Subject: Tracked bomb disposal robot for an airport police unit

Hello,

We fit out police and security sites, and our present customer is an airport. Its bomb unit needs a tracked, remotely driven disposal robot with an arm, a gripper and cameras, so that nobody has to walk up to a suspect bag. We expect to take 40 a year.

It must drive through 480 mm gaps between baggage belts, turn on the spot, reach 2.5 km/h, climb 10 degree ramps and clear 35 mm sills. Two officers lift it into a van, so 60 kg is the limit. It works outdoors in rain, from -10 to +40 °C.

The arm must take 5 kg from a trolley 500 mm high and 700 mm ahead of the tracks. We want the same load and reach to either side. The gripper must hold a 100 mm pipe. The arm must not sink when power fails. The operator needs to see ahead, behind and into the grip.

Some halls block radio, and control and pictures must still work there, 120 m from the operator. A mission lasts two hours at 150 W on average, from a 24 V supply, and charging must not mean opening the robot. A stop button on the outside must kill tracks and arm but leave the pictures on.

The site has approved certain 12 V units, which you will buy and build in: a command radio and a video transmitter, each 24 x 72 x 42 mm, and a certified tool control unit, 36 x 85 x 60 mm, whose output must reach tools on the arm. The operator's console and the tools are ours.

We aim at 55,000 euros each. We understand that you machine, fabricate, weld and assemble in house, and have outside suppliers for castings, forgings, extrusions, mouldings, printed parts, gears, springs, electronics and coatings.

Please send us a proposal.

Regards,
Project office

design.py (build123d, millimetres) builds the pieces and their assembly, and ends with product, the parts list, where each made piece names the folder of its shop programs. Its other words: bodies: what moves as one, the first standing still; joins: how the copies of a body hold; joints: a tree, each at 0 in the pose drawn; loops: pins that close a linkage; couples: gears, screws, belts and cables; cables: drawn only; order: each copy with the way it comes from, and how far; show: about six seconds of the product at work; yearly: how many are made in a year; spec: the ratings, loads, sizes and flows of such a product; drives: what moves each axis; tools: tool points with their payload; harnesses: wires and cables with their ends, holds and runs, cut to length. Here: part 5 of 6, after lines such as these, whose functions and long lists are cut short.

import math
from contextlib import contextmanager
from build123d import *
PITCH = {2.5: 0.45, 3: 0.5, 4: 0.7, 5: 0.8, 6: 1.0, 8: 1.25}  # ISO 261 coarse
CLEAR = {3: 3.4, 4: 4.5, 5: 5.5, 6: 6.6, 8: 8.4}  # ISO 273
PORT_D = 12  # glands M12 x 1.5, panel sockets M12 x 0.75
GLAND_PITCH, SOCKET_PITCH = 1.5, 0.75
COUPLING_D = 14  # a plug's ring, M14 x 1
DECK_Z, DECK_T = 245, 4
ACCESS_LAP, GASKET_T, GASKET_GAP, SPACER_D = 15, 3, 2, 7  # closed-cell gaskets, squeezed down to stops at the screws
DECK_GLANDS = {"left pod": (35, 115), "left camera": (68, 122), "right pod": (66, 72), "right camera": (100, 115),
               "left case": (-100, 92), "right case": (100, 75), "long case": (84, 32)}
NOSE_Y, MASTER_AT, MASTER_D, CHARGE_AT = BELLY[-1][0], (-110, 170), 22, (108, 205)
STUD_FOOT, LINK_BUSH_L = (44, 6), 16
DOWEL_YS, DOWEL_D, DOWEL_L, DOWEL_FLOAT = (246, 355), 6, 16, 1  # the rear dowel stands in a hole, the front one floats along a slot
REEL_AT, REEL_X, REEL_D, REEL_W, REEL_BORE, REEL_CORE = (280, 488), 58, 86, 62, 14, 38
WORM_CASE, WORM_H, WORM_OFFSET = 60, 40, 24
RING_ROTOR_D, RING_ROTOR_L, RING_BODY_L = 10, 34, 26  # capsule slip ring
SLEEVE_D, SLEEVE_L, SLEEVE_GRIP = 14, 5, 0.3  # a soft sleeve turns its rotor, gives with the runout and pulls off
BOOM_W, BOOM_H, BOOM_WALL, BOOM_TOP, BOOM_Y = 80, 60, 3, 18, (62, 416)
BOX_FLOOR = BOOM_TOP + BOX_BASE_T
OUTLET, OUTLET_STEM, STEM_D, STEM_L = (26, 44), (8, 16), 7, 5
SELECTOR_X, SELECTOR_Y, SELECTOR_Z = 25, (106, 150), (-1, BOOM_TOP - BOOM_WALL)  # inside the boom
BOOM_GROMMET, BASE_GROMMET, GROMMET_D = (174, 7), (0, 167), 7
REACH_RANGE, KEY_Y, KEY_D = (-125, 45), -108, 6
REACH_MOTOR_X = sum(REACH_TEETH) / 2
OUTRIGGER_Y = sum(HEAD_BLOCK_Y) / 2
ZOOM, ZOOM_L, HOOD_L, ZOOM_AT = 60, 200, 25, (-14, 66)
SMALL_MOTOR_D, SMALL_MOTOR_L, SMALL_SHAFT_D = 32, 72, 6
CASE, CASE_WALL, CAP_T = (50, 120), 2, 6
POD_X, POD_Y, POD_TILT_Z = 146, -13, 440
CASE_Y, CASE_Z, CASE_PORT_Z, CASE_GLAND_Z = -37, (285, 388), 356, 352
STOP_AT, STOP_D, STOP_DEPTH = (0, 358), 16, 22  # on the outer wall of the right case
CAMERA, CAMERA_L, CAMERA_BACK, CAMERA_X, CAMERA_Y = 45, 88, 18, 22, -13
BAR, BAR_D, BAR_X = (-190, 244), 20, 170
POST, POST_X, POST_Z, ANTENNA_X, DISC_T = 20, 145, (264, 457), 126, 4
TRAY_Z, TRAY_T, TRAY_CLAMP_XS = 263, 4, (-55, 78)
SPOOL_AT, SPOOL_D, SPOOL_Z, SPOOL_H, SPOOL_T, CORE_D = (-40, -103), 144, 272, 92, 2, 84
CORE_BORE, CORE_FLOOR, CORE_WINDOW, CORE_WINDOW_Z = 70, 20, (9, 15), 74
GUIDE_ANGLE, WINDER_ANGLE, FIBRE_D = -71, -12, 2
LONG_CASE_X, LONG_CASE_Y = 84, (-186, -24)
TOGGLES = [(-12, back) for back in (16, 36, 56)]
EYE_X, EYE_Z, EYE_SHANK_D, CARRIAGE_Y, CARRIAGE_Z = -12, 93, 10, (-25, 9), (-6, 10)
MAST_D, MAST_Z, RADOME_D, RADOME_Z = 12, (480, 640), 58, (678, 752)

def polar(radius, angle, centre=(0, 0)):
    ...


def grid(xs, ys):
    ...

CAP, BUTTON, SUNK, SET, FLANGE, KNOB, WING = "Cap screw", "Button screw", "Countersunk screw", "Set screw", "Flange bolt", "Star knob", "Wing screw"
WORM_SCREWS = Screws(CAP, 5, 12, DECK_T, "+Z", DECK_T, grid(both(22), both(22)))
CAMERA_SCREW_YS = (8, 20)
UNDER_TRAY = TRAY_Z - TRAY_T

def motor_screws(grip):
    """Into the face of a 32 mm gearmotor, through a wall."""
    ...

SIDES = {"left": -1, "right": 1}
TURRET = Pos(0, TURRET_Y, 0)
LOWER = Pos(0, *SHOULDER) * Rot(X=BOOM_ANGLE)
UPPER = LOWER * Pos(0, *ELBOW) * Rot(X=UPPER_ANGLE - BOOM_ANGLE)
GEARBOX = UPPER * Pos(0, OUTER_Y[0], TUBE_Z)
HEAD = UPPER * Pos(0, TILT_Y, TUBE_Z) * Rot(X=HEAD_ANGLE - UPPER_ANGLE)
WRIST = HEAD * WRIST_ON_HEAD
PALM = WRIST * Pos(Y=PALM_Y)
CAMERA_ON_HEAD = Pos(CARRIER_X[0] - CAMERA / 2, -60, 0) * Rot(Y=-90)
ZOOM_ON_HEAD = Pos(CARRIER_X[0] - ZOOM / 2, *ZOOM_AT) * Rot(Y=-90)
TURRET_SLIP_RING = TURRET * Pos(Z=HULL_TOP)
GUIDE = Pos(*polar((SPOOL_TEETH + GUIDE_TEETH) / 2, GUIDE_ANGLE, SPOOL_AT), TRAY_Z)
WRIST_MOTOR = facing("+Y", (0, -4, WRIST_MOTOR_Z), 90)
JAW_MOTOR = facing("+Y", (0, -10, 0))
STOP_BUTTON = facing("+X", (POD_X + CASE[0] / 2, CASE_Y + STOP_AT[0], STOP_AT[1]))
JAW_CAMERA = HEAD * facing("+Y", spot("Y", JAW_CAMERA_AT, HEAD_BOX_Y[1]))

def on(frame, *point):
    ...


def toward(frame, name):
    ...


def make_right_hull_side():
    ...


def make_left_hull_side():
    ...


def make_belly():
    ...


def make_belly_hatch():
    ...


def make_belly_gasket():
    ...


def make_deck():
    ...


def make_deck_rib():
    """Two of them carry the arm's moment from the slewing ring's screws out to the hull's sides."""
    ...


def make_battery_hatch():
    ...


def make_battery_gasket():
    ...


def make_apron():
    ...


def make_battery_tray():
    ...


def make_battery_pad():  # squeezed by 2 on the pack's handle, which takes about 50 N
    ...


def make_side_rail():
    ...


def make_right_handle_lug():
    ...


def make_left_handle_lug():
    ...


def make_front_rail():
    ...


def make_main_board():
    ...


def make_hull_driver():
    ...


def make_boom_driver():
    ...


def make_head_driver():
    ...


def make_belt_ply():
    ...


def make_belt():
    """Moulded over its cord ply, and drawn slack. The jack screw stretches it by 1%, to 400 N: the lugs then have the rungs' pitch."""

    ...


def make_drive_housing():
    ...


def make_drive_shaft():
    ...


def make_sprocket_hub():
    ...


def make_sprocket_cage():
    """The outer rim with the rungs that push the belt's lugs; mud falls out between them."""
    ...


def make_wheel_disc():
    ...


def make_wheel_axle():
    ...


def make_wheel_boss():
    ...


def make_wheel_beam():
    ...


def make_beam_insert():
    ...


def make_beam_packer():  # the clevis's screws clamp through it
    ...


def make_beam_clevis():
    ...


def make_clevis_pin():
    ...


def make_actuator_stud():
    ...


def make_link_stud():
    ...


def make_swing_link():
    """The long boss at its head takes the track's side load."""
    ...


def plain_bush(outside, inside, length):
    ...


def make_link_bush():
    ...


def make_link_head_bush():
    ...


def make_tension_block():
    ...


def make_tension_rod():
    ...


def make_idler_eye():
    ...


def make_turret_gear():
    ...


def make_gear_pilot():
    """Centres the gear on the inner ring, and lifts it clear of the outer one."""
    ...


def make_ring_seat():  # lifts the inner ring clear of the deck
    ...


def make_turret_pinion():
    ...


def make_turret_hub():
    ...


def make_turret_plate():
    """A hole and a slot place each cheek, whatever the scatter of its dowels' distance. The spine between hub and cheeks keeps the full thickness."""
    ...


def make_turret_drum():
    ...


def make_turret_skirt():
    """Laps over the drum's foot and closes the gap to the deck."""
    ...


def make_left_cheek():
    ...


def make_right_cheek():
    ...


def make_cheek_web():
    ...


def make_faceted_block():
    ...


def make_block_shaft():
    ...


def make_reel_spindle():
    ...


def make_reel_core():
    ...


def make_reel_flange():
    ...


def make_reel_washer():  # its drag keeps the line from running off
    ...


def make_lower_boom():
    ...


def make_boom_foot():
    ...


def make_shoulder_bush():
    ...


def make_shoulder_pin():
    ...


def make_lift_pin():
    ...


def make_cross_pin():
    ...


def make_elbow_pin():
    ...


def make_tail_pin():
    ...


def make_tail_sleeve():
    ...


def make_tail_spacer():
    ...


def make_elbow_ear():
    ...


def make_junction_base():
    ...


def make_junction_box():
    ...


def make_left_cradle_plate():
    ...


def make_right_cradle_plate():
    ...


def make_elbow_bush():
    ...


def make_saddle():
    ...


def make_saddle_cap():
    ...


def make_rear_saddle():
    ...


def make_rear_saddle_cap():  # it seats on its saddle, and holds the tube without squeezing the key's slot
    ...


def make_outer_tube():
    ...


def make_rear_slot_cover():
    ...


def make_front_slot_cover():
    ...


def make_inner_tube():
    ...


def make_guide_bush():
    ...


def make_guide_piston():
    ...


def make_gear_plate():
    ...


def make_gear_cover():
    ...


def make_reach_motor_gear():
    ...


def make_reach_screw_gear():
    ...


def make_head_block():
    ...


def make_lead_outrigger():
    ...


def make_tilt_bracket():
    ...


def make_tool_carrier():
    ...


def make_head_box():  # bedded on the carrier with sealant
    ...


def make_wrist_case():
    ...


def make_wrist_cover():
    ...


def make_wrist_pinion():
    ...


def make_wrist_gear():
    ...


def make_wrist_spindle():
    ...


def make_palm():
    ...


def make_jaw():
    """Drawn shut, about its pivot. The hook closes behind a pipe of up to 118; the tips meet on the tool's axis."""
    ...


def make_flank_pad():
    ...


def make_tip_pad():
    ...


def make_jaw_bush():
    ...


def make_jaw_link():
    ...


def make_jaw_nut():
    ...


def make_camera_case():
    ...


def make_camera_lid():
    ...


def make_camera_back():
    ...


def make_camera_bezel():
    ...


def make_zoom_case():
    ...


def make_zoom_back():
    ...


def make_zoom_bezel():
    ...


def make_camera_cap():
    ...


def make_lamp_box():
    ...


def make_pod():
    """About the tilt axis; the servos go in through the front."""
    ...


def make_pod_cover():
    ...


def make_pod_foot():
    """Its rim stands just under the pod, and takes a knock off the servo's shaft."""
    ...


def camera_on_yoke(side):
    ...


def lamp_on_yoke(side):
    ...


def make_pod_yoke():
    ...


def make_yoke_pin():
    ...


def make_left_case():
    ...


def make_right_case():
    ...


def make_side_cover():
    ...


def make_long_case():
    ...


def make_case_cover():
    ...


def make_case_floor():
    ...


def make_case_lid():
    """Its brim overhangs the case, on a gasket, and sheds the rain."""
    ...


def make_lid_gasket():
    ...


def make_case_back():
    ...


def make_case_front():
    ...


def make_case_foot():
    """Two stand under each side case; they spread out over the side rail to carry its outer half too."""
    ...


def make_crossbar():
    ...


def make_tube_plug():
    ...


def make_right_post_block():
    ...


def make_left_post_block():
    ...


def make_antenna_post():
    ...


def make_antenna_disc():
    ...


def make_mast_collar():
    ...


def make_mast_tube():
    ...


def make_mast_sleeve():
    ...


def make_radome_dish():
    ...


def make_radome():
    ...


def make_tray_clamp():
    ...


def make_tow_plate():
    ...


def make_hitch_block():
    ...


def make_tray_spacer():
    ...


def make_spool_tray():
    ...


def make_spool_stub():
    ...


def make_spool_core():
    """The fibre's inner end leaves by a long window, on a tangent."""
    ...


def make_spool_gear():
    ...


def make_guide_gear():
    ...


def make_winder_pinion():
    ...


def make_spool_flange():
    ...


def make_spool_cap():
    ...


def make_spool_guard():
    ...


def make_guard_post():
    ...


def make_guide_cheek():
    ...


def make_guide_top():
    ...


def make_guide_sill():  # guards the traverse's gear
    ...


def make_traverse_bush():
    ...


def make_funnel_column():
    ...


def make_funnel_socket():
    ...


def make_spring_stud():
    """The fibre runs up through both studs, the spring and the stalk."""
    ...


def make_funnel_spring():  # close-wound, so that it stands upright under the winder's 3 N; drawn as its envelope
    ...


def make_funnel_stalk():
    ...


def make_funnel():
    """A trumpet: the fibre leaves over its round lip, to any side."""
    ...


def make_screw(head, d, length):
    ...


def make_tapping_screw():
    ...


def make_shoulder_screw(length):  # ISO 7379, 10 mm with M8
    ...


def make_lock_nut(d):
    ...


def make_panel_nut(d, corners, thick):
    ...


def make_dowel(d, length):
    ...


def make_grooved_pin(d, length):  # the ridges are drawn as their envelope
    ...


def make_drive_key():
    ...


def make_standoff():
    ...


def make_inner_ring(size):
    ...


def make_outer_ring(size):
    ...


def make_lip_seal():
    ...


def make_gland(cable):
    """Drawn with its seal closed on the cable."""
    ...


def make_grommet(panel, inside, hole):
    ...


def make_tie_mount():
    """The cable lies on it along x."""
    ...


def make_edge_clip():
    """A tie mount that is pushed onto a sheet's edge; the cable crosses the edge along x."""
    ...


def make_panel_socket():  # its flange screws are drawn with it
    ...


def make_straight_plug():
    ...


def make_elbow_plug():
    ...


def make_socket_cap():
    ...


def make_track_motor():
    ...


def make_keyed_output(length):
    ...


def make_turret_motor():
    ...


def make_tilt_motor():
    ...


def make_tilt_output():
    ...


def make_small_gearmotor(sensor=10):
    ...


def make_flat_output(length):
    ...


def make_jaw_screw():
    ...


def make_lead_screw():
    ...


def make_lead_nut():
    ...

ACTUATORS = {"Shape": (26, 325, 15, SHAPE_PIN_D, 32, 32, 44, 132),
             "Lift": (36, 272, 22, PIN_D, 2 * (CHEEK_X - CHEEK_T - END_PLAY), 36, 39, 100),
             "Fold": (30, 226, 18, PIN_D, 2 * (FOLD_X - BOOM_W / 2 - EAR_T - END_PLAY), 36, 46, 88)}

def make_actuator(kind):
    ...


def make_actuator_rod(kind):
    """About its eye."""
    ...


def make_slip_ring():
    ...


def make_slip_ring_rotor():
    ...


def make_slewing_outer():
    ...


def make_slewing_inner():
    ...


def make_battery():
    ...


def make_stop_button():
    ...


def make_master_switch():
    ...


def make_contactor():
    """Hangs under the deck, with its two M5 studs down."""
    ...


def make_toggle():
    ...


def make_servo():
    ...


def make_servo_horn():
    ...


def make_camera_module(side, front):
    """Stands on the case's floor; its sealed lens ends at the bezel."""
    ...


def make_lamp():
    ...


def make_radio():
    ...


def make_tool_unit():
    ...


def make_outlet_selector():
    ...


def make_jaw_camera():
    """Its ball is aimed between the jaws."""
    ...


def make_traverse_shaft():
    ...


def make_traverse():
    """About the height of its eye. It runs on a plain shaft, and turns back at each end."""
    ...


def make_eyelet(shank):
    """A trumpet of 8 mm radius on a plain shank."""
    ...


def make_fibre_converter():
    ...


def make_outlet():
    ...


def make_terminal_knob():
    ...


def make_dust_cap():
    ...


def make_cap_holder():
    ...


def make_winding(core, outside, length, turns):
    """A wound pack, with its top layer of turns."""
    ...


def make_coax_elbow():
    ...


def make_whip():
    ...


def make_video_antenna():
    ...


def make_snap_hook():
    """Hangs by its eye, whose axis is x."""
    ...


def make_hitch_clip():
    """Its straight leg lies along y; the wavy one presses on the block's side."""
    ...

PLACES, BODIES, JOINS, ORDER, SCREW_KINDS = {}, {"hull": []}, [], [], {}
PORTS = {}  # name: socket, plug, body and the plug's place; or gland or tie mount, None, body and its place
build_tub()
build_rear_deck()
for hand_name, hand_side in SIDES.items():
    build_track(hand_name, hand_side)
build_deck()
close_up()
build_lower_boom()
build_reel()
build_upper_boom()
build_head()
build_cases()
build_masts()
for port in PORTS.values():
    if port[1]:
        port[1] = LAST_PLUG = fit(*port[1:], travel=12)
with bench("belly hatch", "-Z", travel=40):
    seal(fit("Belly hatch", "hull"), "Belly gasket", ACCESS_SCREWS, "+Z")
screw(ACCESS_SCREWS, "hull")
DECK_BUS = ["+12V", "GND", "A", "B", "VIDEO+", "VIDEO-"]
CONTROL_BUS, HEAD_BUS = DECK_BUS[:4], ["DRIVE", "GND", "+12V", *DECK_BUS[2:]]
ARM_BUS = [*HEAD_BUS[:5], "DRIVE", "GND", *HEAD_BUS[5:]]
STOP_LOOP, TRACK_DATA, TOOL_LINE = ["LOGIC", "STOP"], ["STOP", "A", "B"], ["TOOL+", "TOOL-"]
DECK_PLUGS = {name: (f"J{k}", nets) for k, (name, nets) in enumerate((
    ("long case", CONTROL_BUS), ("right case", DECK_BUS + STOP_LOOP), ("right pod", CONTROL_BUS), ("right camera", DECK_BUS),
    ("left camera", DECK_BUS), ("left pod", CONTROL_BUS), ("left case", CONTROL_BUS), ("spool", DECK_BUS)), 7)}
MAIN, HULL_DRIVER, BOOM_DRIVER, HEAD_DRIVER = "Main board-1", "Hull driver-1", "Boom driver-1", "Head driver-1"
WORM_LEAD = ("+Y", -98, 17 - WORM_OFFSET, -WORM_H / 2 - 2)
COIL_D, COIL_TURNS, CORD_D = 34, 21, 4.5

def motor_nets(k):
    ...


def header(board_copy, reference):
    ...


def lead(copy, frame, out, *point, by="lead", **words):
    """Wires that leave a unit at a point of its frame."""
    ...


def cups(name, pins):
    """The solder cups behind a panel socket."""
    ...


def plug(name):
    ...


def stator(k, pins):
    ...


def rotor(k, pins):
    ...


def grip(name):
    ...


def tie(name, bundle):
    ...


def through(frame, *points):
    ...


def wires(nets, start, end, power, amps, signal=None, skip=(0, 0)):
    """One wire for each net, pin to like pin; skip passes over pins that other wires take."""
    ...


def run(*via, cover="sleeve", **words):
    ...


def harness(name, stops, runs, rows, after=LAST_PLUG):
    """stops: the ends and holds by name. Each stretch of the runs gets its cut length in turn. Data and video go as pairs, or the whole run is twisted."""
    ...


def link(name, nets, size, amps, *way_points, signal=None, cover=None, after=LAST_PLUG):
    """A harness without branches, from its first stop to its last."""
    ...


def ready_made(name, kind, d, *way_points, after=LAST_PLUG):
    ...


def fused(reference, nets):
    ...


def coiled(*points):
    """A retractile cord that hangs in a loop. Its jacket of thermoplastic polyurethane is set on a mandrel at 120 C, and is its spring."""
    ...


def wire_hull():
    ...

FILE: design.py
def wire_deck():
    def from_main(name, outside, end, stops=(), runs=(), rows=(), after=LAST_PLUG):
        """From the main board up through the deck's gland to one unit; stops, runs and rows add a branch."""
        (x, y), (reference, nets) = DECK_GLANDS[name], DECK_PLUGS[name]
        harness(name.capitalize(), {"main": header(MAIN, reference), "deck": grip(f"deck {name}"), "unit": end, **dict(stops)},
                [run("main", (x - 8, y - 8, 208 - abs(y - 50) / 4), "deck", *outside, "unit"), *runs],
                wires(fused(reference, nets[:6]), "main", "unit", "AWG22 silicone", 0.5) + list(rows), after)

    control = Pos(LONG_CASE_X, 0, TRAY_Z + CASE_WALL)
    from_main("long case", [(84, 24, 318), "case"], lead("Tool control unit-1", control, "+Y", 0, -80, 50, by="JST XH 6", fitted_in_place=True, after="Tool control unit-1"),
              {"case": grip("long case"), "rib": tie("tool", 4), "ring": lead("Slip ring-1", TURRET_SLIP_RING, "-Z", 8, 0, -RING_BODY_L, row=(0, 1, 0))},
              [run("deck", (82, 50, 185), (60, 150, 180), "rib", (25, 272, 192), "ring", cover="red sleeve")], wires(TOOL_LINE, "unit", "ring", "AWG22 silicone", 0.5, skip=(4, 0)))
    for k, (net, (x, back)) in enumerate(zip(("ARM", "SELECT1", "SELECT2"), TOGGLES), 1):
        link(f"Toggle {k}", [net, "COMMON"], "AWG26", 0.05, lead(f"Toggle switch-{k}", PLACES["Toggle switch"][k - 1], "-Z", 0, 0, -18, by="solder", pitch=5),
             lead("Tool control unit-1", control, "+Z", x, -72 - back, 60), after="Tool control unit-1")
    reference, _ = DECK_PLUGS["spool"]
    link("Spool", fused(reference, DECK_BUS), "AWG26 PTFE", 0.2, header(MAIN, reference), (0, -45, 205), (-5, -98, 203), (-30, -108, 210), stator(3, 6), cover="braid")
    core = Pos(*SPOOL_AT, SPOOL_Z + CORE_FLOOR)
    link("Spool core", DECK_BUS, "AWG26 PTFE", 0.2, rotor(3, 6), *through(core, (-2, 0, 42), (7, -3, 55)),
         lead("Fibre converter-1", core, "+Z", 17, -6, 36, by="JST GH 6", fitted_in_place=True), cover="twisted", after="@spool")
    rise = CORE_WINDOW_Z - CORE_FLOOR
    spare = through(core, *[(*polar(CORE_BORE / 2 - 2, 45 * k), 32 + (rise - 32) * k / 15) for k in range(1, 16)])
    ready_made("Fibre", "fibre", FIBRE_D, lead("Fibre converter-1", core, "+Y", 30.5, 0, 32), *spare,  # spliced outside the core; the two spare turns then lie in it
               lead("Fibre cable-1", core * Rot(Z=38), "-Y", CORE_D / 2 - 1.2, 0, rise, by="weld"), after="Fibre converter-1")

    to_pod = {"left": [(28, 100, 310), (-30, 40, 385), (-70, -30, 405), (-92, -72, 411)],
              "right": [(76, 58, 305), (112, 10, 322), (114, -62, 325), "tie", (118, -98, 450), (160, -112, 490), (202, -92, 450)]}
    to_camera = {"left": [(58, 110, 320), (-10, 50, 400), (-55, -20, 470), (-75, -65, 535), (-105, -77, 548)],
                 "right": [(96, 100, 330), (70, 30, 420), (66, -40, 490), (78, -70, 540), (106, -77, 548)]}
    round_lamp = {"left": [(-172, -88, 512), (-160, -75, 560), (-115, -60, 582), (-78, -50, 572), (-78, -36, 553)],
                  "right": [(176, -90, 502), (203, -85, 520), (200, -48, 545)]}
    for k, (hand, side) in enumerate(SIDES.items(), 1):
        title, pod = hand.title(), Pos(side * POD_X, POD_Y, POD_TILT_Z)
        radio, radio_at = ("Command radio", "Video transmitter")[k - 1] + "-1", Pos(side * POD_X, CASE_Y, CASE_Z[0] + CAP_T)
        pan, tilt = f"Servo-{2 * k - 1}", f"Servo-{2 * k}"
        stops, runs, rows = {"case": grip(f"{hand} case front")}, [], []
        if side > 0:
            stops["button"] = lead("Stop button-1", STOP_BUTTON, "-Z", 0, 0, -STOP_DEPTH, by="solder", pitch=6)
            runs, rows = [run("case", on(radio_at, -10, 18, 66), "button", cover=None)], wires(STOP_LOOP, "main", "button", "AWG22 silicone", 0.25, skip=(6, 0))
        from_main(f"{hand} case", [(side * 112, 88, 320), (side * 140, 68, 350), "case"],
                  lead(radio, radio_at, "+Z", 0, 22, 42, by="solder", pitch=2.5), stops, runs, rows, "Switch nut-1")
        from_main(f"{hand} pod", to_pod[hand], plug(f"{hand} pod"), {"tie": {**tie("pod tie", 4.2), "after": "Switch nut-1"}} if side > 0 else {})
        from_main(f"{hand} camera", to_camera[hand], plug(f"{hand} lamp rear"))
        link(f"{title} pan servo", CONTROL_BUS, "AWG26 PTFE", 0.5, cups(f"{hand} pod", 4), *through(pod, (8, -17, -29), (23, -10, -30)),
             lead(pan, pod, "+X", 10, 2, -30), cover="twisted", after=PORTS[f"{hand} pod"][0])
        link(f"{title} tilt servo", CONTROL_BUS, "AWG26 PTFE", 0.3, lead(pan, pod, "+Z", -10, 0, -17), lead(tilt, pod, "-X", 11, 0, 0), cover="twisted", after=tilt)
        lamp = pod * lamp_on_yoke(side)
        harness(f"{title} lamp box", {"rear": cups(f"{hand} lamp rear", 6), "top": cups(f"{hand} lamp top", 6), "lamp": lead(f"Lamp-{k}", lamp, "-Y", 0, 20, 20)},
                [run("rear", "top", cover="twisted"), run("rear", "lamp", cover=None)],
                wires(DECK_BUS, "rear", "top", "AWG26 PTFE", 0.2) + wires(DECK_BUS[:2], "rear", "lamp", "AWG26 PTFE", 0.2), PORTS[f"{hand} lamp rear"][0])
        link(f"{title} camera lead", DECK_BUS, "AWG22 silicone", 0.2, lead(f"Camera module-{k + 1}", pod * camera_on_yoke(side), "-Y", 0, 24, 0),
             grip(f"{hand} camera"), *round_lamp[hand], plug(f"{hand} lamp top"), cover="sleeve")
        bulkhead, _, _, wall = PORTS[f"{hand} case"]
        ready_made(f"{title} radio tail", "coax 50 ohm", 2.5, lead(radio, radio_at, "+Z", 0, -20, 42), lead(bulkhead, wall, "-Z", 0, 0, -5, by="solder"), after=bulkhead)
        ready_made(f"{title} feeder", "coax 50 ohm", 3.6, plug(f"{hand} case"), (side * 148, -128, 300), (side * 147, -152, 278),
                   {"tie": f"Antenna post-{k}", "at": (side * POST_X, BAR[0] + POST / 2 + 2, 335), "along": (0, 0, 1)}, (side * 132, -150, 420), lead(f"Coax elbow-{k}", PLACES["Coax elbow"][k - 1], "+Y", 0, 16, -14))
    mast = Pos(ANTENNA_X, BAR[0])
    ready_made("Mast", "coax 50 ohm", 2.5, lead("Coax elbow-2", mast, "+Z", 0, 0, POST_Z[1] + DISC_T + 9, by="solder"),
               lead("Video antenna-1", mast, "-Z", 0, 0, RADOME_Z[0], after="Video antenna-1"), after="Coax elbow-2")


def wire_arm():
    def outlet_lead(k):
        return lead(f"Tool outlet-{k}", PLACES["Tool outlet"][k - 1], "-Z", *OUTLET_STEM, -STEM_L)

    def selector(x):
        return lead("Outlet selector-1", LOWER, "+Y", x, SELECTOR_Y[1], BOOM_GROMMET[1] - 2, by="solder", pitch=2.5)

    link("Turret", ARM_BUS + TOOL_LINE, "AWG20 PTFE", 4.4, rotor(1, 11), *through(TURRET, (22, 0, 292), (46, 0, 292), (66, -30, 287)), cups("turret", 11), after="@pedestal")
    link("Shoulder", ARM_BUS + TOOL_LINE, "AWG20 silicone", 4.4, plug("turret"), (58, 192, 395), (28, 170, 425), (3, 195, 452), plug("boom supply"), cover="sleeve")
    harness("Boom supply", {"cups": cups("boom supply", 11), "driver": header(BOOM_DRIVER, "J5"), "selector": selector(0), "outlet": outlet_lead(5),
                            "wall": {"by": "glue", "on": "Junction base-1", "at": on(LOWER, -32.5, 110, BOX_FLOOR + 1.8), "along": toward(LOWER, "+Y")}},
            [run("cups", on(LOWER, 0, 62, 40), "driver", cover=None), run("cups", *through(LOWER, (-3, 64, 41), (-28, 80, 38)), "wall", cover=None),
             run("outlet", *through(LOWER, (0, 76, 43), (-29, 85, 38)), "wall", cover=None),
             run("wall", *through(LOWER, (-31, 156, 26), (-14, 166, 31), (*BASE_GROMMET, 24), (*BASE_GROMMET, 14)), "selector", cover="shrink")],
            wires(ARM_BUS, "cups", "driver", "AWG20 PTFE", 4.4) + wires(TOOL_LINE, "cups", "selector", "AWG22 PTFE", 0.5, skip=(9, 0))
            + wires(["OUTLET5+", "OUTLET5-"], "outlet", "selector", "AWG22 PTFE", 0.5, skip=(0, 2)), BOOM_DRIVER)
    y, z = BOOM_GROMMET
    for k, (x, *points) in enumerate([(-11, (-8, 225, 4)), (11, (14, 250, 5), (8, 290, 3)), (-20, (-34, y, z), (-44, y, z), (-54, 163, 2)),
                                      (20, (34, y, z), (44, y, z), (60, 164, 3))], 1):
        link(f"Outlet {k}", [f"OUTLET{k}+", f"OUTLET{k}-"], "AWG22 PTFE", 0.5, selector(x), *through(LOWER, *points), outlet_lead(k), cover="shrink", after=f"Tool outlet-{k}")
    link("Lift socket", motor_nets(1), "AWG22 PTFE", 2.5, header(BOOM_DRIVER, "J1"), *through(LOWER, (14, 107, 45), (14, 93, 44)), cups("lift", 5), signal="AWG26 PTFE", after=BOOM_DRIVER)
    link("Lift", motor_nets(1), "AWG22 silicone", 2.5, plug("lift"), *through(LOWER, (102, 115, 38), (78, 170, 8)), tie("side tie", 4.5), (62, 500, 545), (62, 475, 480),
         lead("Lift actuator-1", PLACES["Lift actuator"][0], "+X", 18, 120, 0), signal="AWG26 silicone", cover="sleeve")

    thin, flexible = ("AWG22 PTFE", 1.5, "AWG26 PTFE"), ("AWG22 silicone", 1.5, "AWG26 silicone")
    harness("Left socket", {"cups": cups("elbow", 10), "fold": header(BOOM_DRIVER, "J3"), "reach": header(BOOM_DRIVER, "J2")},
            [run("cups", on(LOWER, -7, 152, 45), "fold", cover=None), run("cups", on(LOWER, -10, 136, 42), "reach", cover=None)],
            wires(motor_nets(3), "fold", "cups", *thin) + wires(motor_nets(2), "reach", "cups", *thin, skip=(0, 5)), BOOM_DRIVER)
    harness("Right socket", {"cups": cups("upper boom", 12), "fold": header(BOOM_DRIVER, "J4"), "bus": header(BOOM_DRIVER, "J6")},
            [run("cups", *through(LOWER, (20, 160, 44), (6, 156, 46)), "bus", cover="twisted"), run("cups", *through(LOWER, (32, 150, 44), (32, 126, 45)), "fold", cover=None)],
            wires(motor_nets(4), "fold", "cups", *thin) + wires(["ONWARD>DRIVE", *HEAD_BUS[1:]], "bus", "cups", "AWG22 PTFE", 2.1, "AWG26 PTFE", skip=(0, 5)), BOOM_DRIVER)
    *_, offset, motor_l = ACTUATORS["Fold"]
    folds = [lead(f"Fold actuator-{k}", place, "+Y", 0, motor_l, offset) for k, place in enumerate(PLACES["Fold actuator"], 1)]
    arch = [(-40, 478, 700), (-44, 462, 750), (-64, 448, 790), (-58, 430, 850), (-32, 408, 880), (2, 372, 888)]
    harness("Left boom", {"plug": plug("elbow"), "tie": tie("left tie", 6.5), "fold": folds[0],
                          "reach": lead("Reach gearmotor-1", GEARBOX * Pos(REACH_MOTOR_X, 52) * Rot(Y=-25), "+Z", 0, 0, SMALL_MOTOR_D / 2 - 1)},
            [run("plug", "tie", (-32, 503, 690), (-48, 505, 738), (-66, 522, 752), "fold"), run("tie", *arch, "reach", cover="conduit 10")],
            wires(motor_nets(3), "plug", "fold", *flexible) + wires(motor_nets(2), "plug", "reach", *flexible, skip=(5, 0)))
    hanging = coiled((-8, 660, 655), (-10, 648, 620), (-44, 664, 594), (-80, 706, 620), (-88, 722, 670), (-88, 720, 735))
    harness("Right boom", {"plug": plug("upper boom"), "tie": tie("right tie", 6), "fold": folds[1], "nose": tie("nose tie", CORD_D),
                           "outrigger": {"tie": "Lead outrigger-1", "at": on(UPPER, -58, OUTRIGGER_Y, 5), "along": (1, 0, 0)},
                           "bracket": {"tie": "Tilt bracket-1", "at": on(UPPER, 32, 250, 5.5), "along": toward(UPPER, "+Y")},
                           "motor": lead("Tilt motor-1", PLACES["Tilt motor"][0], *WORM_LEAD),
                           "gland": grip("box bus"), "bus": header(HEAD_DRIVER, "J5"), "tilt": header(HEAD_DRIVER, "J1")},
            [run("plug", "tie", "nose"),
             run("nose", (8, 630, 712), (-5, 658, 675), *hanging, (-80, 720, 760), "outrigger", cover="heat-set PUR sleeve"),
             run("outrigger", *through(UPPER, (-5, 180, 0), (26, 212, 0)), "bracket", (25, 850, 715), (10, 885, 675), (5, 915, 690), "gland"),
             run("tie", (32, 503, 690), (48, 505, 738), (66, 522, 752), "fold"), run("motor", "bracket"),
             run("gland", on(HEAD, 8, 72, -6), "bus", cover=None), run("gland", on(HEAD, 8, 88, -8), "tilt", cover=None)],
            wires(motor_nets(4), "plug", "fold", *flexible) + wires(HEAD_BUS, "plug", "bus", "AWG22 PTFE", 2.1, skip=(5, 0))
            + wires(motor_nets(1), "tilt", "motor", "AWG26 silicone", 0.9), "@gripper")


def wire_head():
    for name, reference, module, frame, loop in (
            ("head camera", "J6", "Camera module-1", CAMERA_ON_HEAD, [(-48, -110, 14), (-40, -86, 44), (-15, -45, 76), (-4, 58, 88)]),
            ("zoom camera", "J7", "Zoom module-1", ZOOM_ON_HEAD, [(-48, -70, 82), (-38, -50, 103), (-8, 82, 100)])):
        link(name.capitalize(), DECK_BUS, "AWG26 PTFE", 0.4, lead(module, HEAD * frame, "-Y", 0, 24, 0), grip(name), *through(HEAD, *loop[:-1]),
             tie(f"{name} tie", 4.2), on(HEAD, *loop[-1]), grip(f"box {name}"), on(HEAD, 8, 118, 14), header(HEAD_DRIVER, reference), cover="shrink", after="@gripper")
    link("Jaw camera", DECK_BUS, "AWG26 PTFE", 0.1, lead("Jaw camera-1", JAW_CAMERA, "-Z", 0, 0, -8), on(HEAD, 9, 138, -13), header(HEAD_DRIVER, "J4"), cover="twisted", after="@gripper")
    for name, k, port, start, loop in (
            ("Roll motor", 2, "roll", lead("Roll gearmotor-1", WRIST * WRIST_MOTOR, "-Z", 0, 0, -SMALL_MOTOR_L), [(-38, -10, -86), (-10, 20, -96), (3, 80, -90)]),
            ("Wrist ring", 3, "jaw", stator(2, 5), [(-42, 36, -58), (-14, 40, -74), (0, 80, -104), (5, 118, -84)])):
        link(name, motor_nets(k), "AWG22 PTFE", 1, start, *through(HEAD, *loop), grip(f"box {port}"), on(HEAD, 10, 80 + 16 * k, 22), header(HEAD_DRIVER, f"J{k}"),
             cover="sleeve", after="@gripper")
    link("Jaw motor", motor_nets(3), "AWG24 PTFE", 1, rotor(2, 5), *through(WRIST, (0, 50, 0), (14, 56, 0), (0, 61, 14), (-14, 65, 0), (0, 69, -12)),
         lead("Jaw gearmotor-1", PALM * JAW_MOTOR, "-Z", 0, 0, -SMALL_MOTOR_L, by="JST PH 5", fitted_in_place=True), signal="AWG26 PTFE", after="@wrist cover")


wire_hull()
wire_deck()
wire_arm()
wire_head()
# The fibre's end is parked on the tray clamp; at work it goes from the traverse up through the spring and out of the funnel.
LANYARD = [["traverse", on(GUIDE, EYE_X, CARRIAGE_Y[0] - 4, EYE_Z), (0, -1, 0)], ["hull", (-20, -230, 310), (-0.3, 0, -1)],
           ["hull", (TRAY_CLAMP_XS[0] + 4, BAR[0] - 10, UNDER_TRAY), (-0.6, 0.3, -1)]]


def copies(name, piece):
    return [place * piece for place in PLACES[name]]


if __name__ == "__main__":
    assembly = Compound(children=[
        *copies("Belly", make_belly()),  # Belly
        *copies("Left hull side", make_left_hull_side()),  # Left hull side
        *copies("Right hull side", make_right_hull_side()),  # Right hull side
        *copies("Belly hatch", make_belly_hatch()),  # Belly hatch
        *copies("Deck", make_deck()),  # Deck
        *copies("Deck rib", make_deck_rib()),  # Deck rib
        *copies("Battery hatch", make_battery_hatch()),  # Battery hatch
        *copies("Apron", make_apron()),  # Apron
        *copies("Battery tray", make_battery_tray()),  # Battery tray
        *copies("Belly gasket", make_belly_gasket()),  # Belly gasket
        *copies("Battery gasket", make_battery_gasket()),  # Battery gasket
        *copies("Battery pad", make_battery_pad()),  # Battery pad
        *copies("Side rail", make_side_rail()),  # Side rail
        *copies("Left handle lug", make_left_handle_lug()),  # Left handle lug
        *copies("Right handle lug", make_right_handle_lug()),  # Right handle lug
        *copies("Front rail", make_front_rail()),  # Front rail
        *copies("Main board", make_main_board()),  # Main board
        *copies("Hull driver", make_hull_driver()),  # Hull driver
        *copies("Boom driver", make_boom_driver()),  # Boom driver
        *copies("Head driver", make_head_driver()),  # Head driver
        *copies("Belt", make_belt()),  # Belt
        *copies("Belt ply", make_belt_ply()),  # Belt ply
        *copies("Drive housing", make_drive_housing()),  # Drive housing
        *copies("Drive shaft", make_drive_shaft()),  # Drive shaft
        *copies("Sprocket hub", make_sprocket_hub()),  # Sprocket hub
        *copies("Sprocket cage", make_sprocket_cage()),  # Sprocket cage
        *copies("Wheel disc", make_wheel_disc()),  # Wheel disc
        *copies("Wheel axle", make_wheel_axle()),  # Wheel axle
        *copies("Wheel boss", make_wheel_boss()),  # Wheel boss
        *copies("Wheel beam", make_wheel_beam()),  # Wheel beam
        *copies("Beam insert", make_beam_insert()),  # Beam insert
        *copies("Beam clevis", make_beam_clevis()),  # Beam clevis
        *copies("Clevis pin", make_clevis_pin()),  # Clevis pin
        *copies("Actuator stud", make_actuator_stud()),  # Actuator stud
        *copies("Link stud", make_link_stud()),  # Link stud
        *copies("Beam packer", make_beam_packer()),  # Beam packer
        *copies("Swing link", make_swing_link()),  # Swing link
        *copies("Link bush", make_link_bush()),  # Link bush
        *copies("Link head bush", make_link_head_bush()),  # Link head bush
        *copies("Tension block", make_tension_block()),  # Tension block
        *copies("Tension rod", make_tension_rod()),  # Tension rod
        *copies("Idler eye", make_idler_eye()),  # Idler eye
        *copies("Turret gear", make_turret_gear()),  # Turret gear
        *copies("Gear pilot", make_gear_pilot()),  # Gear pilot
        *copies("Ring seat", make_ring_seat()),  # Ring seat
        *copies("Turret pinion", make_turret_pinion()),  # Turret pinion
        *copies("Turret hub", make_turret_hub()),  # Turret hub
        *copies("Turret plate", make_turret_plate()),  # Turret plate
        *copies("Turret drum", make_turret_drum()),  # Turret drum
        *copies("Turret skirt", make_turret_skirt()),  # Turret skirt
        *copies("Left cheek", make_left_cheek()),  # Left cheek
        *copies("Right cheek", make_right_cheek()),  # Right cheek
        *copies("Cheek web", make_cheek_web()),  # Cheek web
        *copies("Faceted block", make_faceted_block()),  # Faceted block
        *copies("Block shaft", make_block_shaft()),  # Block shaft
        *copies("Reel spindle", make_reel_spindle()),  # Reel spindle
        *copies("Reel core", make_reel_core()),  # Reel core
        *copies("Reel flange", make_reel_flange()),  # Reel flange
        *copies("Reel washer", make_reel_washer()),  # Reel washer
        *copies("Lower boom", make_lower_boom()),  # Lower boom
        *copies("Boom foot", make_boom_foot()),  # Boom foot
        *copies("Shoulder bush", make_shoulder_bush()),  # Shoulder bush
        *copies("Shoulder pin", make_shoulder_pin()),  # Shoulder pin
        *copies("Lift pin", make_lift_pin()),  # Lift pin
        *copies("Cross pin", make_cross_pin()),  # Cross pin
        *copies("Elbow pin", make_elbow_pin()),  # Elbow pin
        *copies("Tail pin", make_tail_pin()),  # Tail pin
        *copies("Tail sleeve", make_tail_sleeve()),  # Tail sleeve
        *copies("Tail spacer", make_tail_spacer()),  # Tail spacer
        *copies("Elbow ear", make_elbow_ear()),  # Elbow ear
        *copies("Junction base", make_junction_base()),  # Junction base
        *copies("Junction box", make_junction_box()),  # Junction box
        *copies("Left cradle plate", make_left_cradle_plate()),  # Left cradle plate
        *copies("Right cradle plate", make_right_cradle_plate()),  # Right cradle plate
        *copies("Elbow bush", make_elbow_bush()),  # Elbow bush
        *copies("Saddle", make_saddle()),  # Saddle
        *copies("Saddle cap", make_saddle_cap()),  # Saddle cap
        *copies("Rear saddle", make_rear_saddle()),  # Rear saddle
        *copies("Rear saddle cap", make_rear_saddle_cap()),  # Rear saddle cap
        *copies("Outer tube", make_outer_tube()),  # Outer tube
        *copies("Rear slot cover", make_rear_slot_cover()),  # Rear slot cover
        *copies("Front slot cover", make_front_slot_cover()),  # Front slot cover
        *copies("Inner tube", make_inner_tube()),  # Inner tube
        *copies("Guide bush", make_guide_bush()),  # Guide bush
        *copies("Guide piston", make_guide_piston()),  # Guide piston
        *copies("Gear plate", make_gear_plate()),  # Gear plate
        *copies("Gear cover", make_gear_cover()),  # Gear cover
        *copies("Reach motor gear", make_reach_motor_gear()),  # Reach motor gear
        *copies("Reach screw gear", make_reach_screw_gear()),  # Reach screw gear
        *copies("Head block", make_head_block()),  # Head block
        *copies("Tilt bracket", make_tilt_bracket()),  # Tilt bracket
        *copies("Lead outrigger", make_lead_outrigger()),  # Lead outrigger
        *copies("Tool carrier", make_tool_carrier()),  # Tool carrier
        *copies("Head box", make_head_box()),  # Head box
        *copies("Wrist case", make_wrist_case()),  # Wrist case
        *copies("Wrist cover", make_wrist_cover()),  # Wrist cover
        *copies("Wrist pinion", make_wrist_pinion()),  # Wrist pinion
        *copies("Wrist gear", make_wrist_gear()),  # Wrist gear
        *copies("Wrist spindle", make_wrist_spindle()),  # Wrist spindle
        *copies("Palm", make_palm()),  # Palm
        *copies("Jaw", make_jaw()),  # Jaw
        *copies("Flank pad", make_flank_pad()),  # Flank pad
        *copies("Tip pad", make_tip_pad()),  # Tip pad
        *copies("Jaw bush", make_jaw_bush()),  # Jaw bush
        *copies("Jaw link", make_jaw_link()),  # Jaw link
        *copies("Jaw nut", make_jaw_nut()),  # Jaw nut
        *copies("Camera case", make_camera_case()),  # Camera case
        *copies("Camera lid", make_camera_lid()),  # Camera lid
        *copies("Camera back", make_camera_back()),  # Camera back
        *copies("Camera bezel", make_camera_bezel()),  # Camera bezel
        *copies("Zoom case", make_zoom_case()),  # Zoom case
        *copies("Zoom back", make_zoom_back()),  # Zoom back
        *copies("Zoom bezel", make_zoom_bezel()),  # Zoom bezel
        *copies("Camera cap", make_camera_cap()),  # Camera cap
        *copies("Lamp box", make_lamp_box()),  # Lamp box
        *copies("Pod", make_pod()),  # Pod
        *copies("Pod cover", make_pod_cover()),  # Pod cover
        *copies("Pod foot", make_pod_foot()),  # Pod foot
        *copies("Pod yoke", make_pod_yoke()),  # Pod yoke
        *copies("Yoke pin", make_yoke_pin()),  # Yoke pin
        *copies("Left case", make_left_case()),  # Left case
        *copies("Right case", make_right_case()),  # Right case
        *copies("Side cover", make_side_cover()),  # Side cover
        *copies("Long case", make_long_case()),  # Long case
        *copies("Case cover", make_case_cover()),  # Case cover
        *copies("Case floor", make_case_floor()),  # Case floor
        *copies("Case lid", make_case_lid()),  # Case lid
        *copies("Lid gasket", make_lid_gasket()),  # Lid gasket
        *copies("Case back", make_case_back()),  # Case back
        *copies("Case front", make_case_front()),  # Case front
        *copies("Case foot", make_case_foot()),  # Case foot
        *copies("Crossbar", make_crossbar()),  # Crossbar
        *copies("Right post block", make_right_post_block()),  # Right post block
        *copies("Left post block", make_left_post_block()),  # Left post block
        *copies("Antenna post", make_antenna_post()),  # Antenna post
        *copies("Antenna disc", make_antenna_disc()),  # Antenna disc
        *copies("Mast collar", make_mast_collar()),  # Mast collar
        *copies("Mast tube", make_mast_tube()),  # Mast tube
        *copies("Mast sleeve", make_mast_sleeve()),  # Mast sleeve
        *copies("Radome dish", make_radome_dish()),  # Radome dish
        *copies("Radome", make_radome()),  # Radome
        *copies("Tray clamp", make_tray_clamp()),  # Tray clamp
        *copies("Tow plate", make_tow_plate()),  # Tow plate
        *copies("Hitch block", make_hitch_block()),  # Hitch block
        *copies("Tray spacer", make_tray_spacer()),  # Tray spacer
        *copies("Spool tray", make_spool_tray()),  # Spool tray
        *copies("Spool stub", make_spool_stub()),  # Spool stub
        *copies("Spool core", make_spool_core()),  # Spool core
        *copies("Spool gear", make_spool_gear()),  # Spool gear
        *copies("Guide gear", make_guide_gear()),  # Guide gear
        *copies("Winder pinion", make_winder_pinion()),  # Winder pinion
        *copies("Spool flange", make_spool_flange()),  # Spool flange
        *copies("Spool cap", make_spool_cap()),  # Spool cap
        *copies("Spool guard", make_spool_guard()),  # Spool guard
        *copies("Guard post", make_guard_post()),  # Guard post
        *copies("Guide cheek", make_guide_cheek()),  # Guide cheek
        *copies("Guide top", make_guide_top()),  # Guide top
        *copies("Guide sill", make_guide_sill()),  # Guide sill
        *copies("Traverse bush", make_traverse_bush()),  # Traverse bush
        *copies("Funnel column", make_funnel_column()),  # Funnel column
        *copies("Funnel socket", make_funnel_socket()),  # Funnel socket
        *copies("Spring stud", make_spring_stud()),  # Spring stud
        *copies("Funnel spring", make_funnel_spring()),  # Funnel spring
        *copies("Funnel stalk", make_funnel_stalk()),  # Funnel stalk
        *copies("Funnel", make_funnel()),  # Funnel
        *copies("Track motor", make_track_motor()),  # Track motor
        *copies("Track motor shaft", make_keyed_output(19)),  # Track motor shaft
        *copies("Turret motor", make_turret_motor()),  # Turret motor
        *copies("Turret motor shaft", make_keyed_output(32)),  # Turret motor shaft
        *copies("Tilt motor", make_tilt_motor()),  # Tilt motor
        *copies("Tilt motor flange", make_tilt_output()),  # Tilt motor flange
        *copies("Reach gearmotor", make_small_gearmotor()),  # Reach gearmotor
        *copies("Reach motor shaft", make_flat_output(26)),  # Reach motor shaft
        *copies("Roll gearmotor", make_small_gearmotor()),  # Roll gearmotor
        *copies("Roll motor shaft", make_flat_output(23)),  # Roll motor shaft
        *copies("Jaw gearmotor", make_small_gearmotor()),  # Jaw gearmotor
        *copies("Jaw screw", make_jaw_screw()),  # Jaw screw
        *copies("Winder gearmotor", make_small_gearmotor(sensor=0)),  # Winder gearmotor
        *copies("Winder motor shaft", make_flat_output(19)),  # Winder motor shaft
        *copies("Shape actuator", make_actuator("Shape")),  # Shape actuator
        *copies("Shape actuator rod", make_actuator_rod("Shape")),  # Shape actuator rod
        *copies("Lift actuator", make_actuator("Lift")),  # Lift actuator
        *copies("Lift actuator rod", make_actuator_rod("Lift")),  # Lift actuator rod
        *copies("Fold actuator", make_actuator("Fold")),  # Fold actuator
        *copies("Fold actuator rod", make_actuator_rod("Fold")),  # Fold actuator rod
        *copies("Servo", make_servo()),  # Servo
        *copies("Servo horn", make_servo_horn()),  # Servo horn
        *copies("Lead screw", make_lead_screw()),  # Lead screw
        *copies("Tube plug", make_tube_plug()),  # Tube plug
        *copies("Lead nut", make_lead_nut()),  # Lead nut
        *copies("Traverse shaft", make_traverse_shaft()),  # Traverse shaft
        *copies("Traverse", make_traverse()),  # Traverse
        *copies("Long eyelet", make_eyelet(CARRIAGE_Y[1] - CARRIAGE_Y[0])),  # Long eyelet
        *copies("Short eyelet", make_eyelet(4)),  # Short eyelet
        *copies("Slewing ring outer", make_slewing_outer()),  # Slewing ring outer
        *copies("Slewing ring inner", make_slewing_inner()),  # Slewing ring inner
        *copies("Slip ring", make_slip_ring()),  # Slip ring
        *copies("Slip ring rotor", make_slip_ring_rotor()),  # Slip ring rotor
        *copies("Rotor sleeve", plain_bush(SLEEVE_D + SLEEVE_GRIP, RING_ROTOR_D - SLEEVE_GRIP, SLEEVE_L)),  # Rotor sleeve
        *copies("Bearing 6000 outer", make_outer_ring("6000")),  # Bearing 6000 outer
        *copies("Bearing 6000 inner", make_inner_ring("6000")),  # Bearing 6000 inner
        *copies("Bearing 6004 outer", make_outer_ring("6004")),  # Bearing 6004 outer
        *copies("Bearing 6004 inner", make_inner_ring("6004")),  # Bearing 6004 inner
        *copies("Bearing 608 outer", make_outer_ring("608")),  # Bearing 608 outer
        *copies("Bearing 608 inner", make_inner_ring("608")),  # Bearing 608 inner
        *copies("Bearing 6804 outer", make_outer_ring("6804")),  # Bearing 6804 outer
        *copies("Bearing 6804 inner", make_inner_ring("6804")),  # Bearing 6804 inner
        *copies("Bearing 6805 outer", make_outer_ring("6805")),  # Bearing 6805 outer
        *copies("Bearing 6805 inner", make_inner_ring("6805")),  # Bearing 6805 inner
        *copies("Lip seal", make_lip_seal()),  # Lip seal
        *copies("Drive key", make_drive_key()),  # Drive key
        *copies("Key pin", make_grooved_pin(KEY_D, 16)),  # Key pin
        *copies("Jaw pin", make_dowel(6, 32)),  # Jaw pin
        *copies("Cheek dowel", make_dowel(DOWEL_D, DOWEL_L)),  # Cheek dowel
        *copies("Link pin", make_dowel(5, 20)),  # Link pin
        *copies("Link foot screw", make_shoulder_screw(LINK_BUSH_L)),  # Link foot screw
        *copies("Lock nut M8", make_lock_nut(8)),  # Lock nut M8
        *copies("Lock nut M5", make_lock_nut(5)),  # Lock nut M5
        *copies("Jack nut", make_panel_nut(6, 11.5, 5.2)),  # Jack nut
        *copies("Hub washer", plain_bush(22, CLEAR[6], 2)),  # Hub washer
        *copies("Link washer", plain_bush(24, CLEAR[8], 2)),  # Link washer
        *copies("Hatch stop", plain_bush(SPACER_D, CLEAR[4], GASKET_GAP)),  # Hatch stop
        *copies("Deck grommet", make_grommet(DECK_T, 21.2, 28)),  # Deck grommet
        *copies("Winder grommet", make_grommet(DECK_T, 31.2, 38)),  # Winder grommet
        *copies("Boom grommet", make_grommet(BOOM_WALL, 4, GROMMET_D)),  # Boom grommet

        *copies("Tapping screw", make_tapping_screw()),  # Tapping screw
        *copies("Standoff", make_standoff()),  # Standoff
        *copies("Cable gland", make_gland(5.2)),  # Cable gland
        *copies("Fine gland", make_gland(4.5)),  # Fine gland
        *copies("Wide gland", make_gland(5.8)),  # Wide gland
        *copies("Tie mount", make_tie_mount()),  # Tie mount
        *copies("Edge clip", make_edge_clip()),  # Edge clip
        *copies("Panel socket", make_panel_socket()),  # Panel socket
        *copies("Arm socket", make_panel_socket()),  # Arm socket
        *copies("Coax socket", make_panel_socket()),  # Coax socket
        *copies("Straight plug", make_straight_plug()),  # Straight plug
        *copies("Elbow plug", make_elbow_plug()),  # Elbow plug
        *copies("Coax plug", make_elbow_plug()),  # Coax plug
        *copies("Socket cap", make_socket_cap()),  # Socket cap
        *copies("Battery", make_battery()),  # Battery
        *copies("Stop button", make_stop_button()),  # Stop button
        *copies("Master switch", make_master_switch()),  # Master switch
        *copies("Master nut", make_panel_nut(MASTER_D, 30, 3)),  # Master nut
        *copies("Contactor", make_contactor()),  # Contactor
        *copies("Switch nut", make_panel_nut(16, 22, 3)),  # Switch nut
        *copies("Toggle switch", make_toggle()),  # Toggle switch
        *copies("Socket nut", make_panel_nut(PORT_D, 17.3, 2)),  # Socket nut
        *copies("Gland nut", make_panel_nut(PORT_D, 17.3, 4)),  # Gland nut
        *copies("Toggle nut", make_panel_nut(6, 10.4, 2)),  # Toggle nut
        *copies("Camera module", make_camera_module(CAMERA, CAMERA_L)),  # Camera module
        *copies("Zoom module", make_camera_module(ZOOM, ZOOM_L - HOOD_L)),  # Zoom module
        *copies("Jaw camera", make_jaw_camera()),  # Jaw camera
        *copies("Lamp", make_lamp()),  # Lamp
        *copies("Command radio", make_radio()),  # Command radio
        *copies("Video transmitter", make_radio()),  # Video transmitter
        *copies("Tool control unit", make_tool_unit()),  # Tool control unit
        *copies("Outlet selector", make_outlet_selector()),  # Outlet selector
        *copies("Fibre converter", make_fibre_converter()),  # Fibre converter
        *copies("Tool outlet", make_outlet()),  # Tool outlet
        *copies("Terminal knob", make_terminal_knob()),  # Terminal knob
        *copies("Dust cap", make_dust_cap()),  # Dust cap
        *copies("Cap holder", make_cap_holder()),  # Cap holder
        *copies("Fibre cable", make_winding(CORE_D, 128, SPOOL_H, 36)),  # Fibre cable
        *copies("Twisted line", make_winding(REEL_CORE, 68, REEL_W - 6, 16)),  # Twisted line
        *copies("Coax elbow", make_coax_elbow()),  # Coax elbow
        *copies("Whip antenna", make_whip()),  # Whip antenna
        *copies("Video antenna", make_video_antenna()),  # Video antenna
        *copies("Snap hook", make_snap_hook()),  # Snap hook
        *copies("Hitch clip", make_hitch_clip()),  # Hitch clip
        *copies("Button screw M3x4", make_screw(BUTTON, 3, 4)),  # Button screw M3x4
        *copies("Button screw M3x5", make_screw(BUTTON, 3, 5)),  # Button screw M3x5
        *copies("Button screw M3x6", make_screw(BUTTON, 3, 6)),  # Button screw M3x6
        *copies("Button screw M3x8", make_screw(BUTTON, 3, 8)),  # Button screw M3x8
        *copies("Button screw M3x10", make_screw(BUTTON, 3, 10)),  # Button screw M3x10
        *copies("Button screw M3x12", make_screw(BUTTON, 3, 12)),  # Button screw M3x12
        *copies("Button screw M3x16", make_screw(BUTTON, 3, 16)),  # Button screw M3x16
        *copies("Button screw M4x5", make_screw(BUTTON, 4, 5)),  # Button screw M4x5
        *copies("Button screw M4x6", make_screw(BUTTON, 4, 6)),  # Button screw M4x6
        *copies("Button screw M4x10", make_screw(BUTTON, 4, 10)),  # Button screw M4x10
        *copies("Button screw M4x12", make_screw(BUTTON, 4, 12)),  # Button screw M4x12
        *copies("Button screw M4x22", make_screw(BUTTON, 4, 22)),  # Button screw M4x22
        *copies("Button screw M5x10", make_screw(BUTTON, 5, 10)),  # Button screw M5x10
        *copies("Button screw M5x12", make_screw(BUTTON, 5, 12)),  # Button screw M5x12
        *copies("Button screw M5x16", make_screw(BUTTON, 5, 16)),  # Button screw M5x16
        *copies("Button screw M5x55", make_screw(BUTTON, 5, 55)),  # Button screw M5x55
        *copies("Cap screw M2.5x4", make_screw(CAP, 2.5, 4)),  # Cap screw M2.5x4
        *copies("Cap screw M3x12", make_screw(CAP, 3, 12)),  # Cap screw M3x12
        *copies("Cap screw M3x35", make_screw(CAP, 3, 35)),  # Cap screw M3x35
        *copies("Cap screw M4x8", make_screw(CAP, 4, 8)),  # Cap screw M4x8
        *copies("Cap screw M4x10", make_screw(CAP, 4, 10)),  # Cap screw M4x10
        *copies("Cap screw M4x12", make_screw(CAP, 4, 12)),  # Cap screw M4x12
        *copies("Cap screw M5x12", make_screw(CAP, 5, 12)),  # Cap screw M5x12
        *copies("Cap screw M5x16", make_screw(CAP, 5, 16)),  # Cap screw M5x16
        *copies("Cap screw M5x20", make_screw(CAP, 5, 20)),  # Cap screw M5x20
        *copies("Cap screw M5x30", make_screw(CAP, 5, 30)),  # Cap screw M5x30
        *copies("Cap screw M5x55", make_screw(CAP, 5, 55)),  # Cap screw M5x55
        *copies("Cap screw M6x16", make_screw(CAP, 6, 16)),  # Cap screw M6x16
        *copies("Cap screw M6x20", make_screw(CAP, 6, 20)),  # Cap screw M6x20
        *copies("Countersunk screw M3x8", make_screw(SUNK, 3, 8)),  # Countersunk screw M3x8
        *copies("Countersunk screw M3x10", make_screw(SUNK, 3, 10)),  # Countersunk screw M3x10
        *copies("Countersunk screw M3x12", make_screw(SUNK, 3, 12)),  # Countersunk screw M3x12
        *copies("Countersunk screw M3x16", make_screw(SUNK, 3, 16)),  # Countersunk screw M3x16
        *copies("Countersunk screw M3x20", make_screw(SUNK, 3, 20)),  # Countersunk screw M3x20
        *copies("Countersunk screw M4x12", make_screw(SUNK, 4, 12)),  # Countersunk screw M4x12
        *copies("Countersunk screw M4x20", make_screw(SUNK, 4, 20)),  # Countersunk screw M4x20
        *copies("Countersunk screw M5x12", make_screw(SUNK, 5, 12)),  # Countersunk screw M5x12
        *copies("Countersunk screw M5x16", make_screw(SUNK, 5, 16)),  # Countersunk screw M5x16
        *copies("Countersunk screw M5x20", make_screw(SUNK, 5, 20)),  # Countersunk screw M5x20
        *copies("Countersunk screw M6x20", make_screw(SUNK, 6, 20)),  # Countersunk screw M6x20
        *copies("Flange bolt M6x12", make_screw(FLANGE, 6, 12)),  # Flange bolt M6x12
        *copies("Flange bolt M6x16", make_screw(FLANGE, 6, 16)),  # Flange bolt M6x16
        *copies("Flange bolt M8x12", make_screw(FLANGE, 8, 12)),  # Flange bolt M8x12
        *copies("Set screw M3x4", make_screw(SET, 3, 4)),  # Set screw M3x4
        *copies("Set screw M4x6", make_screw(SET, 4, 6)),  # Set screw M4x6
        *copies("Set screw M4x8", make_screw(SET, 4, 8)),  # Set screw M4x8
        *copies("Set screw M4x12", make_screw(SET, 4, 12)),  # Set screw M4x12
        *copies("Set screw M5x6", make_screw(SET, 5, 6)),  # Set screw M5x6
        *copies("Set screw M6x8", make_screw(SET, 6, 8)),  # Set screw M6x8
        *copies("Set screw M6x45", make_screw(SET, 6, 45)),  # Set screw M6x45
        *copies("Star knob M6x20", make_screw(KNOB, 6, 20)),  # Star knob M6x20
        *copies("Wing screw M5x25", make_screw(WING, 5, 25)),  # Wing screw M5x25
    ])

# ======================================================================== product
ALLOY, SHEET_ALLOY = "aluminium 6061-T6", "aluminium 5052-H32"
STAINLESS, BRONZE, ACETAL = "stainless steel 303", "phosphor bronze", "acetal (POM)"
PIN_STEEL = "stainless steel 420"  # ground bar, bought hardened and tempered to a yield of 600 MPa
BLACK, OLIVE, WHITE, BRIGHT = "#19191b paint", "#3f4a26 paint", "white paint", "aluminium"
GREY, GREEN, DRAB = "#55565a paint", "#2f6b35 paint", "#77785a paint"

TRACK_DRIVE = "brushless gear motor 24 V 220 W, 62 mm planetary 26:1, with spring brake, encoder and RS-485 power stage with safe torque off, 18.4 A at most"
TURRET_DRIVE = "worm gear motor 24 V 20 W, 400:1, 8 N m, self-locking, with five-turn potentiometer on the output"
TILT_DRIVE = "gear motor 24 V 20 W, self-locking worm 25:1 into a flat size 20 strain wave gear 100:1, 28 N m, 57 peak, with output flange and potentiometer"
REACH_DRIVE = "planetary gear motor 32 mm 24 V 30 W, 33:1, 1 N m, with geared absolute sensor, 0 to 5 V over 64 turns"
ROLL_DRIVE = "planetary gear motor 32 mm 24 V 10 W, 264:1, with geared absolute sensor, 0 to 5 V over 2 turns"
JAW_DRIVE = "planetary gear motor 32 mm 24 V 20 W, 51:1, with M8 lead screw shaft on 2 kN thrust bearings, and geared absolute sensor, 0 to 5 V over 20 turns"
SHAPE_DRIVE = "linear actuator 24 V 30 W, 1 kN, 110 stroke, with end switches and potentiometer"
LIFT_DRIVE = "linear actuator 24 V 60 W, 2.1 kN, 210 stroke, with end switches and potentiometer"
FOLD_DRIVE = "linear actuator 24 V 35 W, 1.2 kN, 110 stroke, with end switches and potentiometer"
WINDER_DRIVE = "planetary gear motor 32 mm 24 V 10 W, 3.7:1"
TRAVERSE = "rolling-ring traverse (threadless lead screw), self-reversing, pitch adjustable, with 10 mm shaft"
POD_DRIVE = "bus servo 12 V 3 W, 600:1, with 360 degree magnetic encoder, RS-485"
REACH_SCREW = "lead screw Tr10x2 with machined end and threaded-mount nut"
SLEWING_RING = "crossed roller slewing bearing 55x120x15, both rings tapped"
SLIP_RING = "capsule slip ring 22 mm, 4 circuits of 5 A and 8 of 2 A"


def made(folder, material, finish, **words):
    return {"folder": folder, "material": material, "finish": finish, **words}


def bought(name, finish=None, grams=None, threads=None, **words):
    given = {"finish": finish, "grams": grams, "threads": threads}
    return {"bought": name, **{word: value for word, value in given.items() if value}, **words}


def thread(d, start, end, pitch=None, male=False, at=(0, 0)):
    return {"male": male, "d": d, "pitch": pitch or PITCH[d], "from": [*at, start], "to": [*at, end]}


def tappings(d, points, start, end):
    return [thread(d, start, end, at=at) for at in points]


def camera_tappings(side):
    floor = CASE_WALL - side / 2
    return tappings(3, grid([0], CAMERA_SCREW_YS), floor, floor + 7)


def bought_screw(screws):
    size = f"M{screws.d}x{screws.length}"
    shank = [thread(screws.d, 0, -screws.length, male=True)]
    if screws.head == FLANGE:
        return bought(f"hexagon flange bolt DIN 6921 {size}", "zinc steel", threads=shank, material="bolt steel 23MnB4")
    if screws.head == KNOB:
        return bought(f"star knob screw DIN 6336 {size}", "black plastic", 12, shank)
    if screws.head == WING:
        return bought(f"wing screw DIN 316 {size}", "stainless steel", 7, shank)
    standard = {CAP: "ISO4762", BUTTON: "ISO7380", SUNK: "ISO10642", SET: "ISO4026"}[screws.head]
    return bought(f"{standard} {size}", "stainless steel")


WORM_TAPPINGS = tappings(5, WORM_SCREWS.points, 0, -11) + tappings(5, WORM_SCREWS.points, -WORM_H, 11 - WORM_H)
SOCKET_THREADS, PLUG_THREAD = [thread(PORT_D, 0, -5, SOCKET_PITCH, True), thread(COUPLING_D, 3, 12, 1, True)], [thread(COUPLING_D, 3, 12, 1)]
MOTOR_TAPPINGS = tappings(3, motor_screws(4).points, 0, -8)

product = {
    "name": "Tracked bomb disposal robot",
    "yearly": 40,
    "pieces": {
        "Belly": made("belly", SHEET_ALLOY, OLIVE),
        "Left hull side": made("left_hull_side", SHEET_ALLOY, OLIVE),
        "Right hull side": made("right_hull_side", SHEET_ALLOY, OLIVE),
        "Belly hatch": made("belly_hatch", SHEET_ALLOY, OLIVE),
        "Deck": made("deck", ALLOY, OLIVE),
        "Deck rib": made("deck_rib", SHEET_ALLOY, BRIGHT),
        "Battery hatch": made("battery_hatch", SHEET_ALLOY, BRIGHT),
        "Apron": made("apron", SHEET_ALLOY, BRIGHT),
        "Battery tray": made("battery_tray", SHEET_ALLOY, OLIVE),
        "Belly gasket": made("belly_gasket", "foam", "black foam"),
        "Battery gasket": made("battery_gasket", "foam", "black foam"),
        "Battery pad": made("battery_pad", "foam", "black foam"),
        "Side rail": made("side_rail", ALLOY, BLACK),
        "Left handle lug": made("left_handle_lug", SHEET_ALLOY, BLACK),
        "Right handle lug": made("right_handle_lug", SHEET_ALLOY, BLACK),
        "Front rail": made("front_rail", ALLOY, BLACK),
        "Main board": made("main_board", "FR4", "green"),
        "Hull driver": made("hull_driver", "FR4", "green"),
        "Boom driver": made("boom_driver", "FR4", "green"),
        "Head driver": made("head_driver", "FR4", "green"),
        "Belt": made("belt", "rubber NR", "#5b554e rubber"),
        "Belt ply": bought("endless woven nylon cord ply 57 x 1 x 1810, rubbered, 400 N at 1%", "black rubber", 110, material="PA6"),
        "Drive housing": made("drive_housing", ALLOY, BLACK),
        "Drive shaft": made("drive_shaft", STAINLESS, "stainless steel"),
        "Sprocket hub": made("sprocket_hub", ALLOY, BLACK),
        "Sprocket cage": made("sprocket_cage", ALLOY, "#3a3a3c paint"),
        "Wheel disc": made("wheel_disc", ACETAL, "#454545 plastic"),
        "Wheel axle": made("wheel_axle", STAINLESS, "stainless steel"),
        "Wheel boss": made("wheel_boss", ALLOY, BLACK),
        "Wheel beam": made("wheel_beam", ALLOY, BLACK),
        "Beam insert": made("beam_insert", ALLOY, BLACK),
        "Beam clevis": made("beam_clevis", ALLOY, BLACK),
        "Clevis pin": made("clevis_pin", STAINLESS, "stainless steel"),
        "Actuator stud": made("actuator_stud", PIN_STEEL, "stainless steel"),
        "Link stud": made("link_stud", PIN_STEEL, "stainless steel"),
        "Beam packer": made("beam_packer", ALLOY, BRIGHT),
        "Swing link": made("swing_link", ALLOY, BLACK),
        "Link bush": made("link_bush", BRONZE, "bronze"),
        "Link head bush": made("link_head_bush", BRONZE, "bronze"),
        "Tension block": made("tension_block", ALLOY, BLACK),
        "Tension rod": made("tension_rod", PIN_STEEL, "stainless steel"),
        "Idler eye": made("idler_eye", ALLOY, BLACK),
        "Turret gear": made("turret_gear", "aluminium 7075-T6", BRIGHT),
        "Gear pilot": made("gear_pilot", ALLOY, BRIGHT),
        "Ring seat": made("ring_seat", SHEET_ALLOY, BRIGHT),
        "Turret pinion": made("turret_pinion", "steel C45", "blackened steel"),
        "Turret hub": made("turret_hub", ALLOY, BLACK),
        "Turret plate": made("turret_plate", ALLOY, BLACK),
        "Turret drum": made("turret_drum", SHEET_ALLOY, BLACK),
        "Turret skirt": made("turret_skirt", SHEET_ALLOY, BLACK),
        "Left cheek": made("left_cheek", ALLOY, BLACK),
        "Right cheek": made("right_cheek", ALLOY, BLACK),
        "Cheek web": made("cheek_web", ALLOY, BLACK),
        "Faceted block": made("faceted_block", ALLOY, BLACK),
        "Block shaft": made("block_shaft", STAINLESS, "stainless steel"),
        "Reel spindle": made("reel_spindle", STAINLESS, "stainless steel"),
        "Reel core": made("reel_core", ACETAL, "black plastic"),
        "Reel flange": made("reel_flange", ALLOY, BLACK),
        "Reel washer": made("reel_washer", "felt", "grey felt"),
        "Lower boom": made("lower_boom", ALLOY, BLACK),
        "Boom foot": made("boom_foot", ALLOY, BLACK),
        "Shoulder bush": made("shoulder_bush", BRONZE, "bronze"),
